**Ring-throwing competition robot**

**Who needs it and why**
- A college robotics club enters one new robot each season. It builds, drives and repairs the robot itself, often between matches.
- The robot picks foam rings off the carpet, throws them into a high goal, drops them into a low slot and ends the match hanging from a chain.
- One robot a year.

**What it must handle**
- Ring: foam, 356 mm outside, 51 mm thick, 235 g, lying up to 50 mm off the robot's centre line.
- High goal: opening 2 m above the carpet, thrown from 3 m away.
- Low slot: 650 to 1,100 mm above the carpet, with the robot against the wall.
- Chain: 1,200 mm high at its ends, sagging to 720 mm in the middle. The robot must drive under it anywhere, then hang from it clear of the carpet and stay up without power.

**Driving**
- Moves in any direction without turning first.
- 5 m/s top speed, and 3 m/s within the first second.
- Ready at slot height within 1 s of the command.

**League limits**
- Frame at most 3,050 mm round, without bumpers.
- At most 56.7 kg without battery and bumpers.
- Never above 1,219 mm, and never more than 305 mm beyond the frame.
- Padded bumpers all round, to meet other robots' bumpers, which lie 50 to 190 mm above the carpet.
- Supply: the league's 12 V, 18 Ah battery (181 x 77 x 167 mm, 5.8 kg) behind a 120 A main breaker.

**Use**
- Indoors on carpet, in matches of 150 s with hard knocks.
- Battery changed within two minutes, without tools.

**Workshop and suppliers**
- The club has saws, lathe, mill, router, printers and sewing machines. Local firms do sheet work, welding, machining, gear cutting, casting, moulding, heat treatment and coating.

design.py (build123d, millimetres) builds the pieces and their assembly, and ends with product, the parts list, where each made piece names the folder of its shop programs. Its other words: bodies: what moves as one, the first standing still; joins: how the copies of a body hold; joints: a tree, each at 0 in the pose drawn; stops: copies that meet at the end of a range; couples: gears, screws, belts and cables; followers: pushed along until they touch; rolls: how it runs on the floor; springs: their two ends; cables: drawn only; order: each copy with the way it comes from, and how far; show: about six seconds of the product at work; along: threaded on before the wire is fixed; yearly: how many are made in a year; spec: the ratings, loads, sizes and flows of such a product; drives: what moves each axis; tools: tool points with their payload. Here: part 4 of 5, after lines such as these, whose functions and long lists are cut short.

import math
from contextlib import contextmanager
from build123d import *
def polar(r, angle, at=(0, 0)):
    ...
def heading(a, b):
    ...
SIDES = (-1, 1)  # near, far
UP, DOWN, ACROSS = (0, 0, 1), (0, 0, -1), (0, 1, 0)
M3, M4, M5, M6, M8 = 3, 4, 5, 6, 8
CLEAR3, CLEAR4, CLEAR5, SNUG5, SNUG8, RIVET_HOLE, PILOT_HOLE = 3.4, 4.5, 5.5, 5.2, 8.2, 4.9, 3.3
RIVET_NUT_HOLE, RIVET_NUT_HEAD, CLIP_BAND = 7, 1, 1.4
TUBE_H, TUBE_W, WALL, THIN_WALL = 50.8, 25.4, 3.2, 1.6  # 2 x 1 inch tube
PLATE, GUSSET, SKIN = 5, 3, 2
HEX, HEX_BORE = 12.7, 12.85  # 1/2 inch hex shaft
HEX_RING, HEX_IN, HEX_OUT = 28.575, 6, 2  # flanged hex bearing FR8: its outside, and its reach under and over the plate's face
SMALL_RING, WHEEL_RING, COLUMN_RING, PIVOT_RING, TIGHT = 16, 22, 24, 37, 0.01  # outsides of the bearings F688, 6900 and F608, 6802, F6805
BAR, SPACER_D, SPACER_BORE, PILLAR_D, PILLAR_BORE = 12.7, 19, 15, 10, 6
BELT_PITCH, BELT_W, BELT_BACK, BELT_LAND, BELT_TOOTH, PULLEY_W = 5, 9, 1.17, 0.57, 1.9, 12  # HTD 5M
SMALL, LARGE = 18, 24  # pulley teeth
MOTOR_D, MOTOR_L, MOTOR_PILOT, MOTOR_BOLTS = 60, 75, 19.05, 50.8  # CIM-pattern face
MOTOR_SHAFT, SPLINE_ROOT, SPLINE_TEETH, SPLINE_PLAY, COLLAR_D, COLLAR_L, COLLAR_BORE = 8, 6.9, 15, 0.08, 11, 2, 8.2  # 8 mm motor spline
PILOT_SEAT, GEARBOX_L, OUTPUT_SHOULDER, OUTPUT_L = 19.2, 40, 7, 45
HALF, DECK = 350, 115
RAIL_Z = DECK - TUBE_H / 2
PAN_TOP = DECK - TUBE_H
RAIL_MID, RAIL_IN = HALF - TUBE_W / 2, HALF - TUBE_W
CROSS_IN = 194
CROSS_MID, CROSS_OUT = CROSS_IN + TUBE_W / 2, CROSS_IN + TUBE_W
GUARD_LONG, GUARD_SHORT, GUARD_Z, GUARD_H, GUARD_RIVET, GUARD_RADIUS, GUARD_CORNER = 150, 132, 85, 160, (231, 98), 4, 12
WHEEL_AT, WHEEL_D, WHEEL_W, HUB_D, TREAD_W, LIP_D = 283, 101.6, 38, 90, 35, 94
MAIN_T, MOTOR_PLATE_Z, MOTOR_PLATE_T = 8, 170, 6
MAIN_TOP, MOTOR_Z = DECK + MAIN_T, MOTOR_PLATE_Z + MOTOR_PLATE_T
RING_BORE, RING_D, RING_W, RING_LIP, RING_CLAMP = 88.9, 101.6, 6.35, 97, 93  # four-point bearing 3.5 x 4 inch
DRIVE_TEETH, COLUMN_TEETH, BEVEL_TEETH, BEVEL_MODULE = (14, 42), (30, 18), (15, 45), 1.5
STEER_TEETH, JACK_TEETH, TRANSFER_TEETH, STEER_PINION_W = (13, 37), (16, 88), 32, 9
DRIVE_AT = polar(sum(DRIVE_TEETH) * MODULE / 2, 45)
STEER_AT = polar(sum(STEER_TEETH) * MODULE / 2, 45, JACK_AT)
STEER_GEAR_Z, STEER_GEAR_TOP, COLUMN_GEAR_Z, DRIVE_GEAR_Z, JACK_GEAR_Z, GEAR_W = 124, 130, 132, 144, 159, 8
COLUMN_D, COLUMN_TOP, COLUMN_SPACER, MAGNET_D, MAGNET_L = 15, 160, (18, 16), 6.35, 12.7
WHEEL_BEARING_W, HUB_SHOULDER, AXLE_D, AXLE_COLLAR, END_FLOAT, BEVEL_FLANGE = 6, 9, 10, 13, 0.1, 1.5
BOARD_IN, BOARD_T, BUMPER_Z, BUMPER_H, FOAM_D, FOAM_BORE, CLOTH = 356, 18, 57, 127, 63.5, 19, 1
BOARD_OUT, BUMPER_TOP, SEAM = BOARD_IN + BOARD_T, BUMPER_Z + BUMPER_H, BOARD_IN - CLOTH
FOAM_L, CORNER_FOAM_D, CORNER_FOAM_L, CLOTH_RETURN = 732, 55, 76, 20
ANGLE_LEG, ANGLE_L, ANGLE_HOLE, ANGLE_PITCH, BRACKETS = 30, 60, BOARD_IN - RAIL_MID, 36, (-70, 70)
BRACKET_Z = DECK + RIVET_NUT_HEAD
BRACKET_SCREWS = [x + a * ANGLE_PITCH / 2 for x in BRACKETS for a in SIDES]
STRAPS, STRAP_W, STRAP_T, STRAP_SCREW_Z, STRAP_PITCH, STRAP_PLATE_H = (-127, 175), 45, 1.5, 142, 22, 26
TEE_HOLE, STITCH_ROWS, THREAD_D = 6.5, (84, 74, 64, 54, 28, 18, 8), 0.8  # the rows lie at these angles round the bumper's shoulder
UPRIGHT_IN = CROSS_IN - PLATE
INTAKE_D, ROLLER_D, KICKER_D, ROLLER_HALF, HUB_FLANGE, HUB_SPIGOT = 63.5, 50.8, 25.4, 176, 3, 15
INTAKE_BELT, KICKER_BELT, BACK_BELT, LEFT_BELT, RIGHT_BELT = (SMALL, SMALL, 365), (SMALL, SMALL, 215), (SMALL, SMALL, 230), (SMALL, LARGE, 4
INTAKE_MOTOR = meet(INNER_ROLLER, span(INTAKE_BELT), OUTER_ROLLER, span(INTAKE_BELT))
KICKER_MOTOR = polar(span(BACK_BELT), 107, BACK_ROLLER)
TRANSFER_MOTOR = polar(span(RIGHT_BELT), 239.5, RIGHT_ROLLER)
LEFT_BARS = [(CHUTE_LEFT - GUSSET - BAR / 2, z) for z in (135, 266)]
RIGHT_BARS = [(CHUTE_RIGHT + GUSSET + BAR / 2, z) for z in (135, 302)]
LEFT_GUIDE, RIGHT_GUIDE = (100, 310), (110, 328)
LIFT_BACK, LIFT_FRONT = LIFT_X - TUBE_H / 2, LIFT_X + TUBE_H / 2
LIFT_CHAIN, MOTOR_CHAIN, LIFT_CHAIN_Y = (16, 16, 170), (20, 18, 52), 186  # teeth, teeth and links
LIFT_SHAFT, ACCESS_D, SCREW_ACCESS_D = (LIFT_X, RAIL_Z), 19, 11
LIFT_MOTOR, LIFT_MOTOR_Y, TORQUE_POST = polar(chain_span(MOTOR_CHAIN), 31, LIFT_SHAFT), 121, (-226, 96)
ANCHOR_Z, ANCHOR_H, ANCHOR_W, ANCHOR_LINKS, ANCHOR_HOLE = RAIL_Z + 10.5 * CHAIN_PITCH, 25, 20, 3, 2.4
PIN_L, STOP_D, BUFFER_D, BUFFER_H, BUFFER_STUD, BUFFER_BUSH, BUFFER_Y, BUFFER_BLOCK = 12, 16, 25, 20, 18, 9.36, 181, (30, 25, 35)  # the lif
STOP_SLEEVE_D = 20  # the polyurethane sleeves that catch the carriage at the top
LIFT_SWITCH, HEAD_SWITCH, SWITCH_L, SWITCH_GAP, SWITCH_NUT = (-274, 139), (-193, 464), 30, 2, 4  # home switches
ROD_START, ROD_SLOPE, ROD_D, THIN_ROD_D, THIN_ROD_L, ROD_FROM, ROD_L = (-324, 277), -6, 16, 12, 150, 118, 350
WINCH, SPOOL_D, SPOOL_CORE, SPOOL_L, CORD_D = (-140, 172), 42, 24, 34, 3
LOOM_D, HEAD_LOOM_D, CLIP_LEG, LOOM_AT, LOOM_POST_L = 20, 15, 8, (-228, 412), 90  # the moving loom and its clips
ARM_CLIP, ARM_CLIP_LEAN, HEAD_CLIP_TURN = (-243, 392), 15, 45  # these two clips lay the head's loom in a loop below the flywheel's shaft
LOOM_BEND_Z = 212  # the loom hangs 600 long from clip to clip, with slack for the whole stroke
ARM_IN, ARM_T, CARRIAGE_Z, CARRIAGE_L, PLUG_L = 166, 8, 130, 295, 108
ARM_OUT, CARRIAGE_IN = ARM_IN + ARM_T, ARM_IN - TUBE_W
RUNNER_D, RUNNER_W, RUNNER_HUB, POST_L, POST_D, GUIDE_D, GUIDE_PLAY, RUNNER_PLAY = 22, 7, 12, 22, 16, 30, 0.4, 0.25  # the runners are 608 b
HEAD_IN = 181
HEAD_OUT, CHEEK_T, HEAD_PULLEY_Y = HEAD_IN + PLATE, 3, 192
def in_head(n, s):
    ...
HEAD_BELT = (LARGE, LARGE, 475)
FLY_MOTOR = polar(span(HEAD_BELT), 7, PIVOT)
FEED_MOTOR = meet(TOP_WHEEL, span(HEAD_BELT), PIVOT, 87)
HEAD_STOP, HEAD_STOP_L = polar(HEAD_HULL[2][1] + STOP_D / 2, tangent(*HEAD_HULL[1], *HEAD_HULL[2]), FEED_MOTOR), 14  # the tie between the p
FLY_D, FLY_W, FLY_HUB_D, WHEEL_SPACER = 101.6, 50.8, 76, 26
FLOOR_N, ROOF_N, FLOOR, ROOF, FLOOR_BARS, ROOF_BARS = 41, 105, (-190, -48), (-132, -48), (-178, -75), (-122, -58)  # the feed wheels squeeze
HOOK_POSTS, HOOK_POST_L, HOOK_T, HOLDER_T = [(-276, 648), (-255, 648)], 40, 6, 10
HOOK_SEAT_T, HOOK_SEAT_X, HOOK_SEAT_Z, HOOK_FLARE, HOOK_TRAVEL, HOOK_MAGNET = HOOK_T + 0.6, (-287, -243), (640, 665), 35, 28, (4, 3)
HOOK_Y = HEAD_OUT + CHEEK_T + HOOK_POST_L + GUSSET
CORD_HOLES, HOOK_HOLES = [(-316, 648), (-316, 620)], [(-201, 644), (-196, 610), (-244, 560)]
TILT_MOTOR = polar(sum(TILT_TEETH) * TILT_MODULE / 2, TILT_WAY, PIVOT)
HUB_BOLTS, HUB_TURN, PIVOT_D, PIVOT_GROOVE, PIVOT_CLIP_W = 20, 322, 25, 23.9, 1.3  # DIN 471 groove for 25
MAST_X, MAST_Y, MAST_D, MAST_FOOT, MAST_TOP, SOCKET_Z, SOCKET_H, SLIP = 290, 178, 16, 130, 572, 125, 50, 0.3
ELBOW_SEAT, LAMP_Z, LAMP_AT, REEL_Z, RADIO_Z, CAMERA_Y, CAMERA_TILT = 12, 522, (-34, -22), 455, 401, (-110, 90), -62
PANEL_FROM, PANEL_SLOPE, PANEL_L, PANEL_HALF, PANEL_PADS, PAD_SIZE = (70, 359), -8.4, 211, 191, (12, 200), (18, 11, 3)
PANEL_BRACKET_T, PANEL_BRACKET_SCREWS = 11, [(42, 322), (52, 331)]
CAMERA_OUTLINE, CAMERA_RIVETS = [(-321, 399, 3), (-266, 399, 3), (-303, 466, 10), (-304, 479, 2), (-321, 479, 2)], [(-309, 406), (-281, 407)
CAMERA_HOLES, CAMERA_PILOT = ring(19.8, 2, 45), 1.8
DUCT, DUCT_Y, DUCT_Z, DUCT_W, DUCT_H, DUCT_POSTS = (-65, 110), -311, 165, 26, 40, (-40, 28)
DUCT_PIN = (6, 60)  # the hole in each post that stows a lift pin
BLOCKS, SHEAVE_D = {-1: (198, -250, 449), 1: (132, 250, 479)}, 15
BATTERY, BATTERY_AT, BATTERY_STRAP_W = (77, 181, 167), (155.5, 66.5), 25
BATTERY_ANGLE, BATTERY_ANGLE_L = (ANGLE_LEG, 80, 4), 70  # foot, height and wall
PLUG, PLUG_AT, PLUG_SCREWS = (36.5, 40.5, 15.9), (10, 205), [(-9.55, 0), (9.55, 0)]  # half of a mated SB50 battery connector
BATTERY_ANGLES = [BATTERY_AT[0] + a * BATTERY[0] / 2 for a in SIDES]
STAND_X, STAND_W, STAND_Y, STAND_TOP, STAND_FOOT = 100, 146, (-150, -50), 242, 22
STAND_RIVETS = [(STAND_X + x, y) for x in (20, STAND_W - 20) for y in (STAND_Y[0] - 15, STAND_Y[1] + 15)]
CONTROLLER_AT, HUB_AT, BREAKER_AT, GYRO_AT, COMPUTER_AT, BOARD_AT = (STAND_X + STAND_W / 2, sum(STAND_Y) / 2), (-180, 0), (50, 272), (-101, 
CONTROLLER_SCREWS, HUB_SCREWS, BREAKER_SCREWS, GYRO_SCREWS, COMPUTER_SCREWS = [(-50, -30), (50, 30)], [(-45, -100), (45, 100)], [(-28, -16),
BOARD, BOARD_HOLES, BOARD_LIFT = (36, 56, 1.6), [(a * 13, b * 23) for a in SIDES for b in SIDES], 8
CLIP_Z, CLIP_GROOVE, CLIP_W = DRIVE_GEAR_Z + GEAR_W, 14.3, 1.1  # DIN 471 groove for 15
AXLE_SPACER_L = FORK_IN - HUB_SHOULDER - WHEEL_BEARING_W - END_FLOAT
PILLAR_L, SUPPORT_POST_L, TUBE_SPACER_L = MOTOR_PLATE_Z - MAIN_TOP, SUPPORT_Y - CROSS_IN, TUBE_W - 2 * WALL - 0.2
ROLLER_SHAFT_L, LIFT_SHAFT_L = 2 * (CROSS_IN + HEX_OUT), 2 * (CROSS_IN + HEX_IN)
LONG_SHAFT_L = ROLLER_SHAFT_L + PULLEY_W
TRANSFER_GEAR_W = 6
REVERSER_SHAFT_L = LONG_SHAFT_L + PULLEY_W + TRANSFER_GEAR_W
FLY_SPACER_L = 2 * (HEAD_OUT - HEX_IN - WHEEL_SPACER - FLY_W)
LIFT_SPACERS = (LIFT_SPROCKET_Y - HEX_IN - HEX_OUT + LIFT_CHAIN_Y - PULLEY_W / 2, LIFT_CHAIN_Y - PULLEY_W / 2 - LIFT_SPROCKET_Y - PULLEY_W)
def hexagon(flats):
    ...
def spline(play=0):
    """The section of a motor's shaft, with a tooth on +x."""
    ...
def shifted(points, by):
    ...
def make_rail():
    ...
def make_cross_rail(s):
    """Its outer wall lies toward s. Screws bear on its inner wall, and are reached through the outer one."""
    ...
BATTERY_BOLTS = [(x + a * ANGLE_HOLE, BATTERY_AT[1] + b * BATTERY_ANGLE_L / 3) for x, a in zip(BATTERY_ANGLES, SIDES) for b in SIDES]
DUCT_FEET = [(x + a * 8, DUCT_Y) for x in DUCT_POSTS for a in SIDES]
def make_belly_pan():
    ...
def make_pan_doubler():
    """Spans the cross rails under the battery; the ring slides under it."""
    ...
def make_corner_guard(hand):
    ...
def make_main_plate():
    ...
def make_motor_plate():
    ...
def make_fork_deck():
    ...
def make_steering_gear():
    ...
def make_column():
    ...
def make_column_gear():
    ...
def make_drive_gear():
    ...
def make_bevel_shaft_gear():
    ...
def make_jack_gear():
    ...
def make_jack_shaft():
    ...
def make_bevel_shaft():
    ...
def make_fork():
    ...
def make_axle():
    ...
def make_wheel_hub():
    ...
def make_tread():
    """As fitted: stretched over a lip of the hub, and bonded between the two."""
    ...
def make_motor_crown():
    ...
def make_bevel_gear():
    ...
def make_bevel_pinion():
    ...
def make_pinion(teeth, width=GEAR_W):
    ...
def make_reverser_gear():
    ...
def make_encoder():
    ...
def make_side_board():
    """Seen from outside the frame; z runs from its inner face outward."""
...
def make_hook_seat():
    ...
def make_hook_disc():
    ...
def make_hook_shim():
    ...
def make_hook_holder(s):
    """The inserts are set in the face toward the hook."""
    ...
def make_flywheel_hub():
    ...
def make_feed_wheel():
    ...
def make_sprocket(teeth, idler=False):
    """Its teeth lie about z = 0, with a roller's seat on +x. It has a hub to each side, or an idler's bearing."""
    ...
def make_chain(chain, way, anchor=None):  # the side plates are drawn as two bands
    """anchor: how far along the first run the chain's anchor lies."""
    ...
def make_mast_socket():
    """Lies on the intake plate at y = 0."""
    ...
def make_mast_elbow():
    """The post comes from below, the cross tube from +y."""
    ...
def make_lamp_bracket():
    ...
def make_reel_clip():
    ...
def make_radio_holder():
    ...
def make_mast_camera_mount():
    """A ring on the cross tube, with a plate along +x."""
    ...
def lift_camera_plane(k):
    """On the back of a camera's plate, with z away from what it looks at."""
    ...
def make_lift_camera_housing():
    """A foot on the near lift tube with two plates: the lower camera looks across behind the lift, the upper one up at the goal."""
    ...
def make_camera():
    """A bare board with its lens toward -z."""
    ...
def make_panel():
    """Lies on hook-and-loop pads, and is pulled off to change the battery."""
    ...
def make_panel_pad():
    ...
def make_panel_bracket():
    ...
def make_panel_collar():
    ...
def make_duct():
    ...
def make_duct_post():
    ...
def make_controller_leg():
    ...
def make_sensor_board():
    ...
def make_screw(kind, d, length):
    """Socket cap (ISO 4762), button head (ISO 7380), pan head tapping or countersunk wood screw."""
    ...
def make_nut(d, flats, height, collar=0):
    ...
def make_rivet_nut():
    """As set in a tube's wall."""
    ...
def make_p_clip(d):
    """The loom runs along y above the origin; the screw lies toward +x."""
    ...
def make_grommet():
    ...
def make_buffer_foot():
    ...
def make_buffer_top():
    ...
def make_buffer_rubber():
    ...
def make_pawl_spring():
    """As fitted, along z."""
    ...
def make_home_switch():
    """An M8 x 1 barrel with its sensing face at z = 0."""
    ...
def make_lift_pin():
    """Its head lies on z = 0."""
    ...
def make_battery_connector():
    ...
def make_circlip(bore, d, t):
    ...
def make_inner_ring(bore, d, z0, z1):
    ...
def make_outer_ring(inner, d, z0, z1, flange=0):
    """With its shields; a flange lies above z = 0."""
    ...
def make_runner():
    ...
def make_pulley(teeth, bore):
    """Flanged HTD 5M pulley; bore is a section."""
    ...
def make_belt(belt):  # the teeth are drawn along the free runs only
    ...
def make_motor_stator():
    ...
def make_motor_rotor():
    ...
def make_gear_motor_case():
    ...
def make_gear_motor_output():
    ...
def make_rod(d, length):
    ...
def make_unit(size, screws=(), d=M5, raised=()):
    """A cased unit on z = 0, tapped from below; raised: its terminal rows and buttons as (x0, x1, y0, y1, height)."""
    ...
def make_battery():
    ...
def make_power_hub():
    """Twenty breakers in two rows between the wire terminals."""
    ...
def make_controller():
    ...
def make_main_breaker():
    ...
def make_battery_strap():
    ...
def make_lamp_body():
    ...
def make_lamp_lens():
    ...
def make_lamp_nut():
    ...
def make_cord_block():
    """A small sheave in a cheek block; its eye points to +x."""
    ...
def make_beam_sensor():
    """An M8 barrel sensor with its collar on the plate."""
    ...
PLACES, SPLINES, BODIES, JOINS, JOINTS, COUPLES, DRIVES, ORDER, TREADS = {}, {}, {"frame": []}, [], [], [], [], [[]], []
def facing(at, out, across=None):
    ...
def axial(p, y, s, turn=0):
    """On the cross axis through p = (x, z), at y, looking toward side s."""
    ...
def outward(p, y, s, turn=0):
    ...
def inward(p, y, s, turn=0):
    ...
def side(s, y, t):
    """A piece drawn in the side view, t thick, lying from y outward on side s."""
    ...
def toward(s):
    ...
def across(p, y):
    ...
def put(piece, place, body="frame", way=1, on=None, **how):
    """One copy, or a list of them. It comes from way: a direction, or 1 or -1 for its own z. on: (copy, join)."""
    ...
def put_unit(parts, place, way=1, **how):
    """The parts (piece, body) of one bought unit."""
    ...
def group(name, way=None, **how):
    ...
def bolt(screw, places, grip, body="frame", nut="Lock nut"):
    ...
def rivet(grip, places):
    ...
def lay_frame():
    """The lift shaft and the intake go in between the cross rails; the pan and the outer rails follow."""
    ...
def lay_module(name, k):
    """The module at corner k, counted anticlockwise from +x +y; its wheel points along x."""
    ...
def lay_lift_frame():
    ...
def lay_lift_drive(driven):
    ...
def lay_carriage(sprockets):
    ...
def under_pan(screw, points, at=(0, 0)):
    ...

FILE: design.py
def lay_electronics():
    put("Gyro", Pos(*GYRO_AT, PAN_TOP), path=[[-90, 0, 5], [0, 0, 400]])
    under_pan("Button screw M3x8", GYRO_SCREWS, GYRO_AT)
    for piece, at, screw, points in (("Power hub", HUB_AT, "Button screw M5x10", HUB_SCREWS), ("Main breaker with red stop button", BREAKER_AT, "Button screw M5x10", BREAKER_SCREWS),
                                     ("Vision computer", COMPUTER_AT, "Button screw M3x8", COMPUTER_SCREWS)):
        put(piece, Pos(*at, PAN_TOP))
        under_pan(screw, points, at)
    put("Board spacer", [Pos(*p, PAN_TOP) for p in shifted(BOARD_HOLES, BOARD_AT)])
    under_pan("Button screw M3x5", BOARD_HOLES, BOARD_AT)
    put("Sensor supply board", Pos(*BOARD_AT, PAN_TOP + BOARD_LIFT))
    put("Button screw M3x5", [Pos(*p, PAN_TOP + BOARD_LIFT + BOARD[2]) for p in shifted(BOARD_HOLES, BOARD_AT)])
    with group("controller", path=[[0, 0, 30], [0, 15, 0], [0, 0, 600]]):
        put("Robot controller", Pos(*CONTROLLER_AT, STAND_TOP))
        put("Controller leg", [Pos(CONTROLLER_AT) * Rot(0, 0, turn) * facing((-STAND_W / 2, -CONTROLLER_AT[1], 0), (1, 0, 0), ACROSS) for turn in (0, 180)], way=DOWN)
        put("Button screw M3x8", [facing((*p, STAND_TOP - SKIN), DOWN) for p in shifted(CONTROLLER_SCREWS, CONTROLLER_AT)])
    rivet(2 * SKIN, [facing((*p, PAN_TOP - SKIN), DOWN) for p in STAND_RIVETS])
    put("Battery angle", [facing((x, BATTERY_AT[1], PAN_TOP), (0, -a, 0), (a, 0, 0)) for x, a in zip(BATTERY_ANGLES, SIDES)], way=UP)
    bolt("Button screw M5x20", [facing((*p, PAN_TOP - SKIN - PLATE), DOWN) for p in BATTERY_BOLTS], PLATE + SKIN + BATTERY_ANGLE[2])
    battery = put("Battery", Pos(*BATTERY_AT, PAN_TOP))
    put("Battery strap", Pos(*BATTERY_AT, PAN_TOP), on=(battery, "tie"), in_place="wound")


def lay_fittings(sockets, tubes):
    posts, normal = {}, across(polar(1, PANEL_SLOPE + 90), 0)
    panel = facing(across(PANEL_FROM, 0), normal, across(polar(1, PANEL_SLOPE), 0))
    for s, bracket in zip(SIDES, ("Panel bracket-1", "Panel bracket-2")):
        at = Pos(MAST_X, s * MAST_Y)
        posts[s] = put("Mast post", at * Pos(0, 0, MAST_FOOT), on=(sockets[s], "glue"))
        collar = put("Panel collar", axial((0, 0), s * MAST_Y, -1), way=UP, on=(posts[s], "glue"))
        for x, y, seat in zip(PANEL_PADS, (UPRIGHT_IN - PANEL_BRACKET_T / 2, MAST_Y), (bracket, collar)):
            pad = put("Panel pad", panel * Pos(x, s * y), on=(seat, "glue"), travel=20)
    lid = put("Panel", panel, "panel", UP)
    JOINTS.append({"name": "panel", "type": "slide", "on": "frame", "moves": "panel", "at": list(panel.position), "axis": list(normal), "range": [0, 20], "loose": True, "holds_by": [pad, lid]})
    holder = put("Radio holder", Pos(MAST_X, -MAST_Y, RADIO_Z), on=(posts[-1], "glue"))
    put("Radio", facing((MAST_X - 16.3, 49 - MAST_Y, RADIO_Z + 3 + 52), (1, 0, 0), UP), way=UP, on=(holder, "glue"))  # by hook-and-loop tape
    for s in SIDES:
        clip = put("Reel clip", Pos(MAST_X, s * MAST_Y, REEL_Z) * Rot(0, 0, 90 + 90 * s), on=(posts[s], "glue"))
        put("Spring reel", outward((MAST_X, REEL_Z), MAST_Y + 12, s), on=(clip, "glue"))
        put("Cord block", axial(BLOCKS[s][::2], BLOCKS[s][1], -1, heading(BLOCKS[s][::2], (MAST_X, REEL_Z))), way=UP)  # hangs between the cord and the reel's wire
    put("Lamp bracket", Pos(MAST_X, MAST_Y, LAMP_Z), on=(posts[1], "glue"))
    lamp = Pos(MAST_X + LAMP_AT[0], MAST_Y + LAMP_AT[1], LAMP_Z)
    put_unit([("Signal lamp body", "frame"), ("Signal lamp lens", "frame")], lamp)
    put("Signal lamp nut", lamp * Pos(0, 0, -16), way=-1)
    with group("mast top", UP):
        cross = put("Mast cross tube", axial((MAST_X, MAST_TOP), ELBOW_SEAT - MAST_Y, 1))
        for y in CAMERA_Y:
            mount = axial((MAST_X, MAST_TOP), y, -1, CAMERA_TILT)
            put("Mast camera mount", mount, way=(0, math.copysign(1, y), 0), on=(cross, "glue"))
            camera = mount * facing((40, 6, 0), (0, -1, 0), (1, 0, 0))
            put("Camera", camera)
            put("Tapping screw 2.2x6.5", [camera * Pos(*p, 1.6) for p in CAMERA_HOLES])
        for s in SIDES:
            elbow = put("Mast elbow", Pos(MAST_X, s * MAST_Y, MAST_TOP) * Rot(0, 0, 90 + 90 * s), way=toward(s), on=(cross, "glue"))
            JOINS.append([elbow, posts[s], "glue"])
    put("Lift camera housing", Pos(0, 0, 0), way=toward(-1))
    rivet(PLATE + WALL, [outward(p, CROSS_OUT + PLATE, -1) for p in CAMERA_RIVETS])
    for camera in (lift_camera_plane(k).location for k in (0, 1)):
        put("Camera", camera, travel=18)
        put("Tapping screw 2.2x6.5", [camera * Pos(*p, 1.6) for p in CAMERA_HOLES])
    put("Radio power module", outward((LIFT_BACK + 14, 364), CROSS_OUT, -1), on=(tubes[-1], "glue"))  # by hook-and-loop tape
    stands = put("Duct post", [Pos(x, DUCT_Y, PAN_TOP) for x in DUCT_POSTS])
    under_pan("Tapping screw 4.2x16", DUCT_FEET)
    for x, stand in zip(DUCT_POSTS, stands):  # stowed; in use they go through the lift tubes
        put("Lift pin", facing((x + DUCT_PIN[0], DUCT_Y + 7, PAN_TOP + DUCT_PIN[1]), ACROSS), on=(stand, "press"), path=[[0, 48, 0], [0, 0, 600]])
    put("Wire duct", Pos(0, DUCT_Y, DUCT_Z))
    put("Tapping screw 4.2x16", [Pos(x, DUCT_Y, DUCT_Z + 2) for x in DUCT_POSTS])
    for a in SIDES:
        for b in SIDES:
            put("Right corner guard" if a * b > 0 else "Left corner guard", Pos(a * HALF, b * HALF, GUARD_Z) * Rot(0, 0, 90 - 90 * b), way=(a, b, 0))
            rivet(SKIN + WALL, outward((a * GUARD_RIVET[0], GUARD_RIVET[1]), HALF + SKIN, b))
            rivet(SKIN + WALL, facing((a * (HALF + SKIN), b * GUARD_RIVET[0], GUARD_RIVET[1]), (a, 0, 0)))


def lay_bumpers():
    with group("bumpers", UP):
        for k in range(4):
            turn = Rot(0, 0, 90 * k)
            with group(f"board {k + 1}", UP):
                board = put("Side board" if k % 2 == 0 else "End board", turn * side(-1, BOARD_IN, BOARD_T))
                put("Tee nut", [turn * outward(p, BOARD_OUT, -1) for p in bracket_nuts() + strap_nuts() * (k == 0)], on=(board, "press"))
        for s in SIDES:
            put("Wood screw 4x40", [outward(p, BOARD_OUT, s) for p in board_corner_screws()])
        for k in range(4):
            turn = Rot(0, 0, 90 * k)
            for z in (BUMPER_Z + FOAM_D / 2, BUMPER_TOP - FOAM_D / 2):
                put("Foam roll", turn * facing((-FOAM_L / 2, -BOARD_OUT - FOAM_D / 2, z), (1, 0, 0)), way=list(Plane(turn * Plane.XZ.location).z_dir))
            put("Corner foam", turn * Pos(*polar(CORNER_FOAM_D / 2, 45, (BOARD_OUT, BOARD_OUT)), BUMPER_Z + (BUMPER_H - CORNER_FOAM_L) / 2))
        covers = []
        for k in range(4):
            turn = Rot(0, 0, 90 * k)
            covers.append(put("Bumper cover", turn * facing((BOARD_IN, SEAM, BUMPER_Z), (0, -1, 0), (1, 0, 0)), in_place="wound"))  # cloth pulled round the foam
            put("Staple", [turn * facing((SEAM, y, z), (-1, 0, 0), ACROSS) for y in (-280, 280) for z in (BUMPER_Z + CLOTH_RETURN / 2, BUMPER_TOP - CLOTH_RETURN / 2)])
        for k in range(4):
            corner = put("Corner cover", Rot(0, 0, 90 * k) * Pos(SEAM, SEAM, BUMPER_Z), way=(*polar(1, 45 + 90 * k), 0))
            JOINS.extend([corner, covers[(k + j) % 4], "sew"] for j in (0, 1))
        for x in STRAPS:
            place = facing((x + STRAP_W / 2, -BOARD_IN, BUMPER_Z), (-1, 0, 0), toward(-1))
            strap = put("Carry strap", place, in_place="wound")  # webbing laid over the bumper
            put("Strap loop", place, on=(strap, "sew"), in_place="wound")
            put("Strap plate", inward((x, STRAP_SCREW_Z), BOARD_IN - STRAP_T, -1), travel=60)
        put("Button screw M5x20", [inward(p, BOARD_IN - STRAP_T - GUSSET, -1) for p in strap_nuts()])
    for k in range(4):  # each board is tied to its rail once the ring of bumpers is down
        turn, out = Rot(0, 0, 90 * k), Vector(polar(1, 90 * k - 90))
        over = [[0, 0, 80], list(out * 200)]
        put("Angle bracket", [turn * facing((x, -BOARD_IN, BRACKET_Z), (1, 0, 0), ACROSS) for x in BRACKETS], path=over)
        put("Button screw M5x16", [turn * Pos(x, -RAIL_MID, BRACKET_Z + GUSSET) for x in BRACKET_SCREWS], path=[[0, 0, 10]] + over)
        put("Button screw M5x20", [turn * inward(p, BOARD_IN - GUSSET, -1) for p in bracket_nuts()], path=[list(out * -22)] + over)


CORNERS = ("far right", "far left", "near left", "near right")
lift_driven, lift_sprockets, mast_sockets = lay_frame()
lay_electronics()
lift_tubes = lay_lift_frame()
for number, corner_name in enumerate(CORNERS):
    lay_module(corner_name, number)
lay_lift_drive(lift_driven)
lay_fittings(mast_sockets, lift_tubes)
lay_carriage(lift_sprockets)
lay_bumpers()


# ---------------------------------------------------------------- cables
# Rails: 12 V from the 18 Ah battery, 120 A, by 6 AWG leads through the battery connector and the main breaker (its red button
#   is the stop, and cuts every drive) to the power hub; the lugs are taped. 12 V 40 A from one breaker of the hub to each of the
#   19 motors, by a 12 AWG pair. 12 V 10 A, by one fuse and an 18 AWG pair each, to the controller, vision computer and radio power module.
#   12 V 2 A, fused, by 26 AWG or thicker, to the gyro, steering encoders, home switches and sensor supply board.
#   5 V 0.5 A from that board to the beam sensors; 5 V by USB to the cameras; 18 V over Ethernet to the radio.
# Each motor carries its own driver and rotor encoder, and brakes by shorting its windings; a raised lift then sinks onto its buffers.
# One CAN pair runs from the controller through every motor, steering encoder and the gyro to the hub; it is drawn only at the
#   steering encoders
# Near trunk: both near modules, the inner intake motor, the computer, and both looms. Far trunk: both far modules, the outer
#   intake motor, the kicker, the lift's home switch, the sensor supply board. Own leads from the hub: winch, lift and transfer motors.
# Lift loom, then moving loom: tilt, feed and both flywheel motors, and the beam sensors, which go through the sensor supply
#   board to an input of the controller, and the head's home switch. Each home switch goes to the limit input of its own motor's
#   driver, and sets its zero. Controller loom: its supply, CAN and inputs.
# Green sleeves: radio and mast cameras (near post), signal lamp from the controller's lamp output (far post).
# The ties that hold the fixed runs to tubes and posts are not drawn
GREEN, SLEEVE, PLUS, MINUS, CAN = "#19e36a plastic", "#141416 plastic", "#e0402a rubber", "black rubber", "#d8d020 plastic"
CABLES = []


def cable(d, finish, *way, body="frame"):
    """A smooth run through points (x, y, z); a body's name among them holds for the points that follow."""
    points, bodies = [], []
    for p in way:
        if isinstance(p, str):
            body = p
        else:
            points.append(Vector(p))
            bodies.append(body)
    chords = [(b - a).normalized() for a, b in zip(points, points[1:])]
    ways = [(a + b).normalized() for a, b in zip(chords, chords[1:])] or chords
    ways = [chords[0] * 2 * chords[0].dot(ways[0]) - ways[0], *ways[:len(points) - 2], chords[-1] * 2 * chords[-1].dot(ways[-1]) - ways[-1]]
    CABLES.append({"d": d, "finish": finish, "through": [[b, list(p), list(w)] for b, p, w in zip(bodies, points, ways)]})


def pair(*way, apart=(4.2, 0, 0), body="frame"):
    """A motor's red and black 12 AWG leads, side by side."""
    for finish, a in ((PLUS, -0.5), (MINUS, 0.5)):
        cable(4, finish, *[Vector(p) + Vector(apart) * a for p in way], body=body)


def on_head(n, s, y):
    return across(in_head(n, s), y)


def past_arm_clip(length):
    """On the loom, length beyond the middle of the carriage's clip."""
    middle = polar(LOOM_D / 2 + CLIP_LEG, -ARM_CLIP_LEAN, ARM_CLIP)
    return across(polar(length, 90 - ARM_CLIP_LEAN, middle), MOVING_Y)


def past_head_clip(length):
    """On the loom, length beyond the middle of the head's clip."""
    middle = polar(HEAD_LOOM_D / 2 + CLIP_LEG, -90 - HEAD_CLIP_TURN, (FLOOR_BARS[1], 0))
    return on_head(FLOOR_N - GUSSET - BAR - CLIP_BAND - HEAD_LOOM_D / 2, *polar(length, -HEAD_CLIP_TURN, middle))


CAP_Z, HUB_TOP, BATTERY_TOP, BREAKER_TOP = MOTOR_Z + MOTOR_L, PAN_TOP + 34, PAN_TOP + BATTERY[2] + 10, PAN_TOP + 42
HUB_LEFT, HUB_RIGHT, CONTROLLER_TOP, PLUG_TOP = HUB_AT[0] - 45, HUB_AT[0] + 45, STAND_TOP + 32, PAN_TOP + BOARD_LIFT + 8
DRIVE_CAP, STEER_CAP = WHEEL_AT + DRIVE_AT[0], WHEEL_AT + STEER_AT[0]

# supply
POST_Y = [BATTERY_AT[1] + a * 72 for a in SIDES]
POST_X, PLUG_Y, PLUG_IN, PLUG_OUT = BATTERY_AT[0] + 24, CROSS_IN + PLUG[2] / 2, PLUG_AT[1] + 1.5 * PLUG[1], PLUG_AT[1] - PLUG[1] / 2
cable(8, PLUS, (POST_X, POST_Y[1], BATTERY_TOP), (160, 174, 282), (100, 208, 312), (45, 208, 314), (20, 203, 290), (PLUG_AT[0] + 8, PLUG_Y, PLUG_IN))
cable(8, MINUS, (POST_X, POST_Y[0], BATTERY_TOP), (165, 44, 290), (130, 170, 312), (85, 216, 326), (30, 214, 326), (4, 204, 294), (PLUG_AT[0] - 8, PLUG_Y, PLUG_IN))
cable(8, PLUS, (PLUG_AT[0] + 8, PLUG_Y, PLUG_OUT), (24, 210, 160), (52, 240, 140), (75, 262, BREAKER_TOP))
cable(8, PLUS, (25, 282, BREAKER_TOP), (-10, 305, 140), (-130, 306, 146), (-192, 275, 178), (-202, 215, 184), (-192, 140, 194), (-168, 76, 182), (-164, 78, 135), (-166, 98, HUB_TOP + 4))
cable(8, MINUS, (PLUG_AT[0] - 8, PLUG_Y, PLUG_OUT), (2, 216, 158), (0, 268, 154), (-34, 314, 155), (-130, 317, 152), (-200, 280, 182), (-212, 215, 185), (-198, 130, 203), (-162, 66, 192), (-154, 72, 135), (-158, 100, HUB_TOP + 4))

# trunks and looms
FIXED_Y, MOVING_Y = [y + CLIP_BAND + LOOM_D / 2 for y in (-CROSS_OUT, LOOM_POST_L - ARM_IN)]
cable(20, SLEEVE, (HUB_LEFT, -36, HUB_TOP), (-214, -42, 146), (-196, -82, 186), (-196, -150, 202), (-205, -215, 205), (-200, -262, 202), (-135, -308, 192), (DUCT[0], DUCT_Y, 190), (DUCT[1], DUCT_Y, 190), (185, -305, 192))
cable(20, SLEEVE, (HUB_RIGHT, 30, HUB_TOP), (-170, 45, 190), (-212, 130, 215), (-212, 205, 208), (-200, 262, 202), (-140, 298, 185), (-60, 300, 178), (110, 304, 178), (185, 305, 192))
cable(26, SLEEVE, (-150, -300, 200), (-196, -275, 240), (-222, -262, 295), (-231, -252, 350), (-236, -244, 411), (-262, -236, 478))
pair((-262, -236, 478), (-263, -224, 487), (-256, -215, 485), (-235, -208, 468), across((LOOM_AT[0], 440), FIXED_Y), apart=(0, 0, 4.2))

LOOM_BEND = [(LOOM_AT[0], *polar((MOVING_Y - FIXED_Y) / 2, 180 + 15 * k, ((FIXED_Y + MOVING_Y) / 2, LOOM_BEND_Z))) for k in range(13)]
cable(LOOM_D, SLEEVE, *[(LOOM_AT[0], FIXED_Y, z) for z in (440, LOOM_AT[1], LOOM_BEND_Z + 20)], *LOOM_BEND, (LOOM_AT[0], MOVING_Y, LOOM_BEND_Z + 20),
      "carriage", (LOOM_AT[0] - 5, MOVING_Y, 335), past_arm_clip(-10), past_arm_clip(10))
cable(26, SLEEVE, (92, -170, 300), (128, -215, 296), (160, -256, 250), (150, -292, 200))

# modules, intake, winches
for b in SIDES:
    for a, trunk in ((-1, (-200, b * 262, 202)), (1, (185, b * 305, 192))):
        pair((a * (DRIVE_CAP - 8), b * DRIVE_CAP, CAP_Z), (a * 280, b * 318, 256), (a * 240, b * 312, 232), (a * 212, b * 296, 222), trunk, apart=(0, 4.2, 0))
        pair((a * (STEER_CAP - 8), b * STEER_CAP, CAP_Z), (a * 235, b * 272, 254), (a * 212, b * 280, 236), trunk, apart=(0, 4.2, 0))
        cable(2.5, CAN, (a * (STEER_CAP - 20), b * (STEER_CAP + 22.4), 235), (a * 224, b * 305, 205), (a * 228, b * 309, 166), (a * 250, b * 304, 161), (a * (WHEEL_AT - 12), b * (WHEEL_AT + 12), MOTOR_PLATE_Z - 4))
    pair(across(INTAKE_MOTOR, b * (CROSS_IN + MOTOR_L)), (160, b * 288, 160), (150, b * 302, 184))
    winch_cap = b * (CROSS_OUT - GEARBOX_L - MOTOR_L)
    pair(across(WINCH, winch_cap), (WINCH[0], b * 80, 156), (HUB_RIGHT, b * 72, HUB_TOP))
pair(across(KICKER_MOTOR, CROSS_IN + MOTOR_L), (-68, 288, 154), (-66, 298, 170))
pair(across(TRANSFER_MOTOR, SKIN + MOTOR_L - UPRIGHT_IN), (-70, -85, 176), (-118, -55, 140), (HUB_RIGHT, -48, HUB_TOP))
pair(across(LIFT_MOTOR, LIFT_MOTOR_Y - GEARBOX_L - MOTOR_L), (-213, -10, 134), (HUB_LEFT, -12, HUB_TOP))
cable(3, MINUS, across(LIFT_SWITCH, CARRIAGE_IN - SWITCH_GAP - SWITCH_L), (-270, 88, 146), (-244, 88, 190), (-212, 130, 215))

# carriage and head
loom_end, branch = past_arm_clip(10), past_head_clip(14)
along_bar = [on_head(22, -59, -26), on_head(28, -45, -15), on_head(31, -45, 4), on_head(30, -56, 40)]  # the leads to the far side turn back beside the floor's bar
pair(loom_end, (-226, -60, 412), (-230, -36, 426), (-229, 10, 436), across(TILT_MOTOR, ARM_IN - GEARBOX_L - MOTOR_L), body="carriage")
cable(3, MINUS, across(HEAD_SWITCH, SWITCH_GAP + SWITCH_L - HEAD_IN), (-196, -125, 461), (-214, -84, 432), loom_end, body="carriage")
# the head's loom hangs free between its two clips, 355 long
cable(HEAD_LOOM_D, SLEEVE, loom_end, (-214, -46, 439), "head", on_head(-54, -29, 49), on_head(-39, -47, 80), on_head(-20, -77, 88), on_head(-1, -103, 71), on_head(12, -111, 38),
      past_head_clip(-8), branch, body="carriage")
pair(branch, on_head(12, -68, -32), on_head(-6, -77, -48), across(FEED_MOTOR, GEARBOX_L + MOTOR_L - HEAD_IN), body="head")
pair(branch, *along_bar, on_head(23, -64, 76), on_head(6, -76, 95), across(FEED_MOTOR, HEAD_IN - MOTOR_L), body="head")
# the lower flywheel's leads cross the ring's path outside the far plate, and come back in through the grommet
pair(branch, *along_bar, on_head(21, -68, 66), on_head(12, -110, 104), on_head(-34, -138, 160), on_head(-36, -138, 183), on_head(-20, -135, 190), on_head(20, -124, 189), on_head(100, -100, 189), on_head(138, -93, 192),
     across(FLY_MOTOR, HEAD_IN), across(FLY_MOTOR, 100), across(FLY_MOTOR, MOTOR_L - HEAD_IN), apart=(-2.6, 0, 3.3), body="head")
for s, way in zip(SIDES, ([on_head(19, -74, -45)], [on_head(21, -68, 66), *along_bar[::-1]])):
    cable(2, MINUS, on_head(68, -70, s * 190.5), on_head(48, -81, s * 193), on_head(37, -86.5, s * 193), on_head(31, -89.6, s * 188.5), on_head(30, -90.1, s * 183),
          on_head(29, -90.5, s * 172), on_head(20, -96, s * 100), *way, branch, body="head")

# controller, computer, sensors, mast
cable(4, MINUS, (HUB_RIGHT, 0, HUB_TOP), (-124, 0, 110), (-108, 0, 100), (*GYRO_AT, PAN_TOP + 13))
cable(6, SLEEVE, (92, -170, 300), (110, -160, 300), (135, -158, CONTROLLER_TOP))
cable(5, MINUS, (238, -96, CONTROLLER_TOP), (262, -96, 270), (264, -96, 170), (215, -96, PAN_TOP + 30))
cable(6, SLEEVE, (185, -305, 192), (205, -250, 205), (232, -195, 205), (262, -140, 190), (256, -115, 138), (215, -112, PAN_TOP + 30))
cable(4, MINUS, (185, 305, 192), (222, 200, 205), (230, 66, 170), (BOARD_AT[0], BOARD_AT[1] + 22, PLUG_TOP))
cable(3, MINUS, (238, -60, CONTROLLER_TOP), (258, -40, 262), (248, -18, 150), (BOARD_AT[0] + 10, BOARD_AT[1] - 15, PLUG_TOP))
for x in (-11, -0.5):
    cable(3, MINUS, (92, -170, 300), (104, -100, 300), (190, -20, 296), (BOARD_AT[0] + x, -14, 200), (BOARD_AT[0] + x, BOARD_AT[1] - 15, PLUG_TOP))
cable(9, GREEN, (80, -296, 203), (140, -275, 214), (205, -245, 236), (258, -216, 286), (276, -196, 330), (276, -194, 398))
cable(6, GREEN, (150, -160, CONTROLLER_TOP + 22), (192, -172, 282), (241, -180, 276), (270, -196, 292))
cable(7, MINUS, (276, -194, 398), (273, -199, 440), (274, -199, 510), (274, -196, 570), (272, -160, 590), (277, -110, 590), (277, 90, 588))
cable(5, MINUS, (276, -194, 398), (263, -186, 412), (260, -160, 470), (268, -140, 525), (287, -130, RADIO_Z + 107))
cable(8, GREEN, (225, -33, CONTROLLER_TOP), (255, 40, 300), (284, 150, 290), (296, 163, 335), (296, 163, 430), (272, 158, 470), (MAST_X + LAMP_AT[0], MAST_Y + LAMP_AT[1], LAMP_Z - 30))
CAMERA_PLUGS = [(lift_camera_plane(k).location * Pos(x, 7, 3.4)).position for k, x in enumerate((11, -11))]
cable(4, MINUS, CAMERA_PLUGS[0], (-284, -268, 424), (-262, -272, 392), (-246, -272, 325), (-228, -284, 264), (-166, -318, 208), (-80, -322, 190))
cable(4, MINUS, CAMERA_PLUGS[1], (-304, -252, 490), (-284, -246, 482), (-262, -236, 478))  # below the lift pin's hole
cable(2, "white rubber", (-303, -227, 344), (-292, -229, 310), (-257, -234, 298), (-232, -250, 296))

# cords: from each hook over its block to the spool, and the reel's wire that keeps the block taut
# To hang, the robot drives its hooks onto the chain and raises the lift, which leaves them there. It passes under the chain stowed,
# raises the head, and winds in until the chain lies on the braces. With the lift down again it hangs at about 40 degrees, with
# 290 N on each cord, on the winches' pawls. The cords are drawn stowed and are not coupled to the spools
for s, hook_body in zip(SIDES, ("near hook", "far hook")):
    knot, block, y = (-265, s * 252, 598), BLOCKS[s], s * (HOOK_Y + HOOK_T)
    for hole in CORD_HOLES:
        cable(CORD_D, GREEN, across(hole, y), (hole[0] + 3, s * 249, hole[1] - 2), (hole[0] + 14, s * 255, hole[1] - (hole[1] - knot[2]) / 4), knot, body=hook_body)
    cable(CORD_D, GREEN, knot, (-272, s * 255, 591), (-268, s * 256, 585), (-257, s * 256, 589), (-251, s * 255, 597), (-259, s * 254, 602), knot, body=hook_body)  # the knot's loop
    spool = polar(SPOOL_CORE / 2 + CORD_D, -50, WINCH)

    enters, leaves = heading(knot[::2], block[::2]), heading(block[::2], spool)
    bight = [polar((SHEAVE_D + CORD_D) / 2, enters + 90 + (leaves - enters) * k / 3, block[::2]) for k in range(4)]
    cable(CORD_D, GREEN, hook_body, knot, "frame", *[across(p, block[1]) for p in (polar(-8, enters, bight[0]), *bight, polar(8, leaves, bight[-1]))], across(spool, s * 248))
    eye = polar(24, heading(block[::2], (MAST_X, REEL_Z)), block[::2])
    cable(1, "steel", across(eye, block[1]), (MAST_X - 12, s * (MAST_Y + 18), REEL_Z))

# the rows of stitches that close each carrying loop
SHOULDER = (BOARD_OUT + FOAM_D / 2, BUMPER_TOP - FOAM_D / 2)
for x in STRAPS:
    for y, z in (polar(FOAM_D / 2 + CLOTH + 3 * STRAP_T + THREAD_D / 2, a, SHOULDER) for a in STITCH_ROWS):
        cable(THREAD_D, "#b8b0a0 fabric", *[(x + a * (STRAP_W / 2 - 4), -y, z) for a in SIDES])


def copies(piece, shape):
    return [place * shape for place in PLACES[piece]]


if __name__ == "__main__":
    assembly = Compound(children=[
        *copies("Belly pan", make_belly_pan()),  # Belly pan
        *copies("Pan doubler", make_pan_doubler()),  # Pan doubler
        *copies("Rail", make_rail()),  # Rail
        *copies("Near cross rail", make_cross_rail(-1)),  # Near cross rail
        *copies("Far cross rail", make_cross_rail(1)),  # Far cross rail
        *copies("Right corner guard", make_corner_guard(1)),  # Right corner guard
        *copies("Left corner guard", make_corner_guard(-1)),  # Left corner guard
        *copies("Main plate", make_main_plate()),  # Main plate
        *copies("Motor plate", make_motor_plate()),  # Motor plate
        *copies("Module spacer", make_sleeve(PILLAR_D, PILLAR_BORE, PILLAR_L)),  # Module spacer
        *copies("Motor crown", make_motor_crown()),  # Motor crown
        *copies("Fork deck", make_fork_deck()),  # Fork deck
        *copies("Steering gear", make_steering_gear()),  # Steering gear
        *copies("Column", make_column()),  # Column
        *copies("Column gear", make_column_gear()),  # Column gear
        *copies("Drive gear", make_drive_gear()),  # Drive gear
        *copies("Bevel shaft gear", make_bevel_shaft_gear()),  # Bevel shaft gear
        *copies("Jack gear", make_jack_gear()),  # Jack gear
        *copies("Jack shaft", make_jack_shaft()),  # Jack shaft
        *copies("Bevel shaft", make_bevel_shaft()),  # Bevel shaft
        *copies("Fork", make_fork()),  # Fork
        *copies("Axle", make_axle()),  # Axle
        *copies("Axle spacer", make_sleeve(AXLE_COLLAR, AXLE_D + 0.1, AXLE_SPACER_L)),  # Axle spacer
        *copies("Bearing spacer", make_sleeve(AXLE_COLLAR, AXLE_D + 0.1, 2 * HUB_SHOULDER)),  # Bearing spacer
        *copies("Wheel hub", make_wheel_hub()),  # Wheel hub
        *copies("Tread", make_tread()),  # Tread
        *copies("Bevel gear", make_bevel_gear()),  # Bevel gear
        *copies("Bevel pinion", make_bevel_pinion()),  # Bevel pinion
        *copies("Drive pinion", make_pinion(DRIVE_TEETH[0])),  # Drive pinion
        *copies("Steering pinion", make_pinion(STEER_TEETH[0], STEER_PINION_W)),  # Steering pinion
        *copies("Pinion 32T", make_pinion(TRANSFER_TEETH, TRANSFER_GEAR_W)),  # Pinion 32T
        *copies("Reverser gear", make_reverser_gear()),  # Reverser gear
        *copies("Steering encoder", make_encoder()),  # Steering encoder
        *copies("Encoder magnet", make_rod(MAGNET_D, MAGNET_L)),  # Encoder magnet
        *copies("Circlip", make_circlip(CLIP_GROOVE, 18, 1)),  # Circlip
        *copies("Pivot circlip", make_circlip(PIVOT_GROOVE, 29.5, 1.2)),  # Pivot circlip
        *copies("Steering bearing inner ring", make_inner_ring(RING_BORE, 94.6, 0, RING_W)),  # Steering bearing inner ring
        *copies("Steering bearing outer ring", make_outer_ring(94.6, RING_D, 0, RING_W)),  # Steering bearing outer ring
        *copies("Small bearing inner ring", make_inner_ring(8, 10.6, -4, 1)),  # Small bearing inner ring
        *copies("Small bearing outer ring", make_outer_ring(10.6, SMALL_RING, -4, 1, 18)),  # Small bearing outer ring
        *copies("Bevel bearing inner ring", make_inner_ring(8, 12.2, BEVEL_FLANGE - 7, BEVEL_FLANGE)),  # Bevel bearing inner ring
        *copies("Bevel bearing outer ring", make_outer_ring(12.2, WHEEL_RING, BEVEL_FLANGE - 7, BEVEL_FLANGE, 25)),  # Bevel bearing outer ring
        *copies("Wheel bearing inner ring", make_inner_ring(AXLE_D, 13.6, 0, WHEEL_BEARING_W)),  # Wheel bearing inner ring
        *copies("Wheel bearing outer ring", make_outer_ring(13.6, WHEEL_RING, 0, WHEEL_BEARING_W)),  # Wheel bearing outer ring
        *copies("Column bearing inner ring", make_inner_ring(COLUMN_D, 17.9, 0, 5)),  # Column bearing inner ring
        *copies("Column bearing outer ring", make_outer_ring(17.9, COLUMN_RING, 0, 5)),  # Column bearing outer ring
        *copies("Pivot bearing inner ring", make_inner_ring(PIVOT_D, 28.8, -5.5, 1.5)),  # Pivot bearing inner ring
        *copies("Pivot bearing outer ring", make_outer_ring(28.8, PIVOT_RING, -5.5, 1.5, 40)),  # Pivot bearing outer ring
        *copies("Hex bearing inner ring", make_inner_ring(0, 19, -HEX_IN, HEX_OUT)),  # Hex bearing inner ring
        *copies("Hex bearing outer ring", make_outer_ring(19, HEX_RING, -5.7, 1.6, 31.1)),  # Hex bearing outer ring
        *copies("Runner bearing", make_runner()),  # Runner bearing
        *copies("Motor stator", make_motor_stator()),  # Motor stator
        *copies("Motor rotor", make_motor_rotor()),  # Motor rotor
        *copies("Motor spacer 4", make_sleeve(COLLAR_D, COLLAR_BORE, 4)),  # Motor spacer 4
        *copies("Motor spacer 7", make_sleeve(COLLAR_D, COLLAR_BORE, 7)),  # Motor spacer 7
        *copies("Motor spacer 9", make_sleeve(COLLAR_D, COLLAR_BORE, 9)),  # Motor spacer 9
        *copies("Motor spacer 14", make_sleeve(COLLAR_D, COLLAR_BORE, 14)),  # Motor spacer 14
        *copies("Motor spacer 22", make_sleeve(COLLAR_D, COLLAR_BORE, 22)),  # Motor spacer 22
        *copies("Shim ring", make_sleeve(COLLAR_D, COLLAR_BORE, 1)),  # Shim ring
        *copies("Feed gear motor case", make_gear_motor_case()),  # Feed gear motor case
        *copies("Feed gear motor output", make_gear_motor_output()),  # Feed gear motor output
        *copies("Lift gear motor case", make_gear_motor_case()),  # Lift gear motor case
        *copies("Lift gear motor output", make_gear_motor_output()),  # Lift gear motor output
        *copies("Tilt gear motor case", make_gear_motor_case()),  # Tilt gear motor case
        *copies("Tilt gear motor output", make_gear_motor_output()),  # Tilt gear motor output
        *copies("Winch gear motor case", make_gear_motor_case()),  # Winch gear motor case
        *copies("Winch gear motor output", make_gear_motor_output()),  # Winch gear motor output
        *copies("Side board", make_side_board()),  # Side board
        *copies("End board", make_end_board()),  # End board
        *copies("Foam roll", make_sleeve(FOAM_D, FOAM_BORE, FOAM_L)),  # Foam roll
        *copies("Corner foam", make_sleeve(CORNER_FOAM_D, FOAM_BORE, CORNER_FOAM_L)),  # Corner foam
        *copies("Bumper cover", make_bumper_cover()),  # Bumper cover
        *copies("Corner cover", make_corner_cover()),  # Corner cover
        *copies("Carry strap", make_carry_strap()),  # Carry strap
        *copies("Strap loop", make_strap_loop()),  # Strap loop
        *copies("Strap plate", make_strap_plate()),  # Strap plate
        *copies("Angle bracket", make_angle_bracket()),  # Angle bracket
        *copies("Battery angle", make_battery_angle()),  # Battery angle
        *copies("Upright", make_upright()),  # Upright
        *copies("Intake plate", make_intake_plate()),  # Intake plate
        *copies("Motor support", make_motor_support()),  # Motor support
        *copies("Motor shim", make_motor_shim()),  # Motor shim
        *copies("Column spacer", make_sleeve(*COLUMN_SPACER, CLIP_Z - COLUMN_GEAR_Z - 10)),  # Column spacer
        *copies("Support spacer", make_sleeve(PILLAR_D, PILLAR_BORE, SUPPORT_POST_L)),  # Support spacer
        *copies("Stop pin", make_sleeve(PILLAR_D, SNUG5, PIN_L)),  # Stop pin
        *copies("Stop sleeve", make_sleeve(STOP_SLEEVE_D, PILLAR_D + 0.04, PIN_L)),  # Stop sleeve
        *copies("Lift pin", make_lift_pin()),  # Lift pin
        *copies("Buffer block", make_buffer_block()),  # Buffer block
        *copies("Buffer foot", make_buffer_foot()),  # Buffer foot
        *copies("Buffer rubber", make_buffer_rubber()),  # Buffer rubber
        *copies("Buffer top", make_buffer_top()),  # Buffer top
        *copies("Hex shaft", make_hex_shaft(ROLLER_SHAFT_L)),  # Hex shaft
        *copies("Long hex shaft", make_hex_shaft(LONG_SHAFT_L)),  # Long hex shaft
        *copies("Lift shaft", make_hex_shaft(LIFT_SHAFT_L)),  # Lift shaft
        *copies("Reverser shaft", make_hex_shaft(REVERSER_SHAFT_L)),  # Reverser shaft
        *copies("Spacer 4", make_sleeve(SPACER_D, SPACER_BORE, HEAD_PULLEY_Y - HEAD_OUT - HEX_OUT)),  # Spacer 4
        *copies("Spacer 12", make_sleeve(SPACER_D, SPACER_BORE, PULLEY_W)),  # Spacer 12
        *copies("Spacer 26", make_sleeve(SPACER_D, SPACER_BORE, WHEEL_SPACER)),  # Spacer 26
        *copies("Centre spacer", make_sleeve(SPACER_D, SPACER_BORE, FLY_SPACER_L)),  # Centre spacer
        *copies("Reverser spacer", make_sleeve(SPACER_D, SPACER_BORE, 2 * (CROSS_IN - HEX_IN))),  # Reverser spacer
        *copies("Long lift spacer", make_sleeve(SPACER_D, SPACER_BORE, LIFT_SPACERS[0])),  # Long lift spacer
        *copies("Short lift spacer", make_sleeve(SPACER_D, SPACER_BORE, LIFT_SPACERS[1])),  # Short lift spacer
        *copies("Lime spacer", make_sleeve(SPACER_D, SPACER_BORE, HEAD_IN + OUTPUT_L - HEAD_PULLEY_Y - PULLEY_W)),  # Lime spacer
        *copies("Chute bar", make_cross_bar(UPRIGHT_IN)),  # Chute bar
        *copies("Head bar", make_cross_bar(HEAD_IN, [0])),  # Head bar
        *copies("Left chute guide", make_ring_guide(LEFT_GUIDE, [z for x, z in LEFT_BARS])),  # Left chute guide
        *copies("Right chute guide", make_ring_guide(RIGHT_GUIDE, [z for x, z in RIGHT_BARS])),  # Right chute guide
        *copies("Head floor", make_ring_guide(FLOOR, FLOOR_BARS)),  # Head floor
        *copies("Head roof", make_ring_guide(ROOF, ROOF_BARS)),  # Head roof
        *copies("Intake roller tube", make_sleeve(INTAKE_D, INTAKE_D - 2 * THIN_WALL, 2 * (ROLLER_HALF - HUB_FLANGE))),  # Intake roller tube
        *copies("Intake roller hub", make_roller_hub(INTAKE_D)),  # Intake roller hub
        *copies("Transfer roller tube", make_sleeve(ROLLER_D, ROLLER_D - 2 * THIN_WALL, 2 * (ROLLER_HALF - HUB_FLANGE))),  # Transfer roller tube
        *copies("Transfer roller hub", make_roller_hub(ROLLER_D)),  # Transfer roller hub
        *copies("Kicker sleeve", make_kicker_sleeve()),  # Kicker sleeve
        *copies("Near funnel", make_funnel(-1)),  # Near funnel
        *copies("Far funnel", make_funnel(1)),  # Far funnel
        *copies("Loom loop", make_loom_loop()),  # Loom loop
        *copies("Near lift tube", make_lift_tube(-1)),  # Near lift tube
        *copies("Far lift tube", make_lift_tube(1)),  # Far lift tube
        *copies("Base gusset", make_base_gusset()),  # Base gusset
        *copies("Brace", make_brace()),  # Brace
        *copies("Top gusset", make_top_gusset()),  # Top gusset
        *copies("Lift tie", make_lift_tie()),  # Lift tie
        *copies("Loom plate", make_loom_plate()),  # Loom plate
        *copies("Loom tab", make_loom_tab()),  # Loom tab
        *copies("Rod block", make_rod_block()),  # Rod block
        *copies("Rod keeper", make_rod_keeper()),  # Rod keeper
        *copies("Cord guard", make_cord_guard()),  # Cord guard
        *copies("Hook rest", make_hook_rest()),  # Hook rest
        *copies("Stay rod end", make_sleeve(THIN_ROD_D, THIN_ROD_D - 3, THIN_ROD_L)),  # Stay rod end
        *copies("Stay rod", make_sleeve(ROD_D, THIN_ROD_D + 0.1, ROD_L)),  # Stay rod
        *copies("Lift motor plate", make_lift_motor_plate()),  # Lift motor plate
        *copies("Torque post", make_standoff(CROSS_IN - LIFT_MOTOR_Y - PLATE)),  # Torque post
        *copies("Loom post", make_standoff(LOOM_POST_L)),  # Loom post
        *copies("Hook seat", make_hook_seat()),  # Hook seat
        *copies("Hook magnet", make_rod(*HOOK_MAGNET)),  # Hook magnet
        *copies("P-clip 20", make_p_clip(LOOM_D)),  # P-clip 20
        *copies("P-clip 15", make_p_clip(HEAD_LOOM_D)),  # P-clip 15
        *copies("Grommet", make_grommet()),  # Grommet
        *copies("Battery socket", make_battery_connector()),  # Battery socket
        *copies("Battery plug", make_battery_connector()),  # Battery plug
        *copies("Rivet nut", make_rivet_nut()),  # Rivet nut
        *copies("Tube spacer", make_sleeve(PILLAR_D, PILLAR_BORE, TUBE_SPACER_L)),  # Tube spacer
        *copies("Thread-locked screw M5x10", make_screw("button", M5, 10)),  # Thread-locked screw M5x10
        *copies("Spool", make_spool()),  # Spool
        *copies("Ratchet wheel", make_ratchet_wheel()),  # Ratchet wheel
        *copies("Pawl", make_pawl()),  # Pawl
        *copies("Pawl bush", make_pawl_bush()),  # Pawl bush
        *copies("Pawl spring", make_pawl_spring()),  # Pawl spring
        *copies("Spring seat", make_spring_seat()),  # Spring seat
        *copies("Wound cord", make_sleeve(SPOOL_CORE + 2 * CORD_D, SPOOL_CORE, SPOOL_L - 15)),  # Wound cord
        *copies("Carriage tube", make_carriage_tube()),  # Carriage tube
        *copies("Carriage standoff", make_standoff(2 * CARRIAGE_IN)),  # Carriage standoff
        *copies("Tube plug", make_tube_plug()),  # Tube plug
        *copies("Runner plate", make_runner_plate()),  # Runner plate
        *copies("Pivot arm", make_pivot_arm()),  # Pivot arm
        *copies("Arm tie", make_standoff(2 * ARM_IN, STOP_D, M8)),  # Arm tie
        *copies("Head stop", make_sleeve(STOP_D, SNUG8, HEAD_STOP_L)),  # Head stop
        *copies("Runner post", make_runner_post()),  # Runner post
        *copies("Side guide", make_side_guide()),  # Side guide
        *copies("Idler post", make_idler_post()),  # Idler post
        *copies("Chain anchor", make_chain_anchor()),  # Chain anchor
        *copies("Anchor block", make_anchor_block()),  # Anchor block
        *copies("Head plate", make_head_plate()),  # Head plate
        *copies("Cheek", make_cheek()),  # Cheek
        *copies("Cheek tie", make_standoff(2 * HEAD_OUT)),  # Cheek tie
        *copies("Pivot hub", make_pivot_hub()),  # Pivot hub
        *copies("Shield", make_shield()),  # Shield
        *copies("Shield standoff", make_standoff(HEAD_IN - GUSSET / 2)),  # Shield standoff
        *copies("Hook", make_hook()),  # Hook
        *copies("Hook post", make_sleeve(PILLAR_D, PILLAR_BORE, HOOK_POST_L)),  # Hook post
        *copies("Hook disc", make_hook_disc()),  # Hook disc
        *copies("Hook shim", make_hook_shim()),  # Hook shim
        *copies("Near hook holder", make_hook_holder(-1)),  # Near hook holder
        *copies("Far hook holder", make_hook_holder(1)),  # Far hook holder
        *copies("Flywheel hub", make_flywheel_hub()),  # Flywheel hub
        *copies("Flywheel tyre", make_sleeve(FLY_D, FLY_HUB_D, FLY_W)),  # Flywheel tyre
        *copies("Feed wheel", make_feed_wheel()),  # Feed wheel
        *copies("Tilt sector", make_tilt_sector()),  # Tilt sector
        *copies("Tilt pinion", make_tilt_pinion()),  # Tilt pinion
        *copies("Sprocket 16T", make_sprocket(LIFT_CHAIN[0])),  # Sprocket 16T
        *copies("Sprocket 18T", make_sprocket(MOTOR_CHAIN[1])),  # Sprocket 18T
        *copies("Sprocket 20T", make_sprocket(MOTOR_CHAIN[0])),  # Sprocket 20T
        *copies("Idler sprocket", make_sprocket(LIFT_CHAIN[1], idler=True)),  # Idler sprocket
        *copies("Idler sprocket inner ring", make_inner_ring(M8, RUNNER_HUB, -RUNNER_W / 2, RUNNER_W / 2)),  # Idler sprocket inner ring
        *copies("Hex pulley 18T", make_pulley(SMALL, hexagon(HEX_BORE))),  # Hex pulley 18T
        *copies("Hex pulley 24T", make_pulley(LARGE, hexagon(HEX_BORE))),  # Hex pulley 24T
        *copies("Motor pulley 18T", make_pulley(SMALL, spline(SPLINE_PLAY))),  # Motor pulley 18T
        *copies("Motor pulley 24T", make_pulley(LARGE, spline(SPLINE_PLAY))),  # Motor pulley 24T
        *copies("Intake belt", make_belt(INTAKE_BELT)),  # Intake belt
        *copies("Kicker belt", make_belt(KICKER_BELT)),  # Kicker belt
        *copies("Back roller belt", make_belt(BACK_BELT)),  # Back roller belt
        *copies("Left transfer belt", make_belt(LEFT_BELT)),  # Left transfer belt
        *copies("Right transfer belt", make_belt(RIGHT_BELT)),  # Right transfer belt
        *copies("Lift chain", make_chain(LIFT_CHAIN, 90, ANCHOR_Z - RAIL_Z)),  # Lift chain
        *copies("Lift motor chain", make_chain(MOTOR_CHAIN, heading(LIFT_SHAFT, LIFT_MOTOR))),  # Lift motor chain
        *copies("Head belt", make_belt(HEAD_BELT)),  # Head belt
        *copies("Mast socket", make_mast_socket()),  # Mast socket
        *copies("Mast post", make_sleeve(MAST_D, MAST_D - 3, MAST_TOP - ELBOW_SEAT - MAST_FOOT)),  # Mast post
        *copies("Mast cross tube", make_sleeve(MAST_D, MAST_D - 3, 2 * (MAST_Y - ELBOW_SEAT))),  # Mast cross tube
        *copies("Mast elbow", make_mast_elbow()),  # Mast elbow
        *copies("Lamp bracket", make_lamp_bracket()),  # Lamp bracket
        *copies("Radio holder", make_radio_holder()),  # Radio holder
        *copies("Mast camera mount", make_mast_camera_mount()),  # Mast camera mount
        *copies("Lift camera housing", make_lift_camera_housing()),  # Lift camera housing
        *copies("Panel collar", make_panel_collar()),  # Panel collar
        *copies("Duct post", make_duct_post()),  # Duct post
        *copies("Reel clip", make_reel_clip()),  # Reel clip
        *copies("Panel bracket", make_panel_bracket()),  # Panel bracket
        *copies("Panel", make_panel()),  # Panel
        *copies("Panel pad", make_panel_pad()),  # Panel pad
        *copies("Wire duct", make_duct()),  # Wire duct
        *copies("Controller leg", make_controller_leg()),  # Controller leg
        *copies("Sensor supply board", make_sensor_board()),  # Sensor supply board
        *copies("Board spacer", make_sleeve(5.5, M3, BOARD_LIFT)),  # Board spacer
        *copies("Battery", make_battery()),  # Battery
        *copies("Battery strap", make_battery_strap()),  # Battery strap
        *copies("Power hub", make_power_hub()),  # Power hub
        *copies("Main breaker with red stop button", make_main_breaker()),  # Main breaker with red stop button
        *copies("Robot controller", make_controller()),  # Robot controller
        *copies("Gyro", make_unit((45, 45, 13), GYRO_SCREWS, M3)),  # Gyro
        *copies("Vision computer", make_unit((100, 64, 30), COMPUTER_SCREWS, M3)),  # Vision computer

        *copies("Radio", make_unit((104, 70, 27))),  # Radio
        *copies("Radio power module", make_unit((28, 40, 16))),  # Radio power module
        *copies("Camera", make_camera()),  # Camera
        *copies("Beam sensor", make_beam_sensor()),  # Beam sensor
        *copies("Home switch", make_home_switch()),  # Home switch
        *copies("Switch nut", make_nut(M8, 13, SWITCH_NUT)),  # Switch nut
        *copies("Signal lamp body", make_lamp_body()),  # Signal lamp body
        *copies("Signal lamp lens", make_lamp_lens()),  # Signal lamp lens
        *copies("Signal lamp nut", make_lamp_nut()),  # Signal lamp nut
        *copies("Spring reel", make_unit((24, 32, 10))),  # Spring reel
        *copies("Cord block", make_cord_block()),  # Cord block
        *copies("Cap screw M3x20", make_screw("cap", M3, 20)),  # Cap screw M3x20
        *copies("Cap screw M4x18", make_screw("cap", M4, 18)),  # Cap screw M4x18
        *copies("Cap screw M5x30", make_screw("cap", M5, 30)),  # Cap screw M5x30
        *copies("Cap screw M5x55", make_screw("cap", M5, 55)),  # Cap screw M5x55
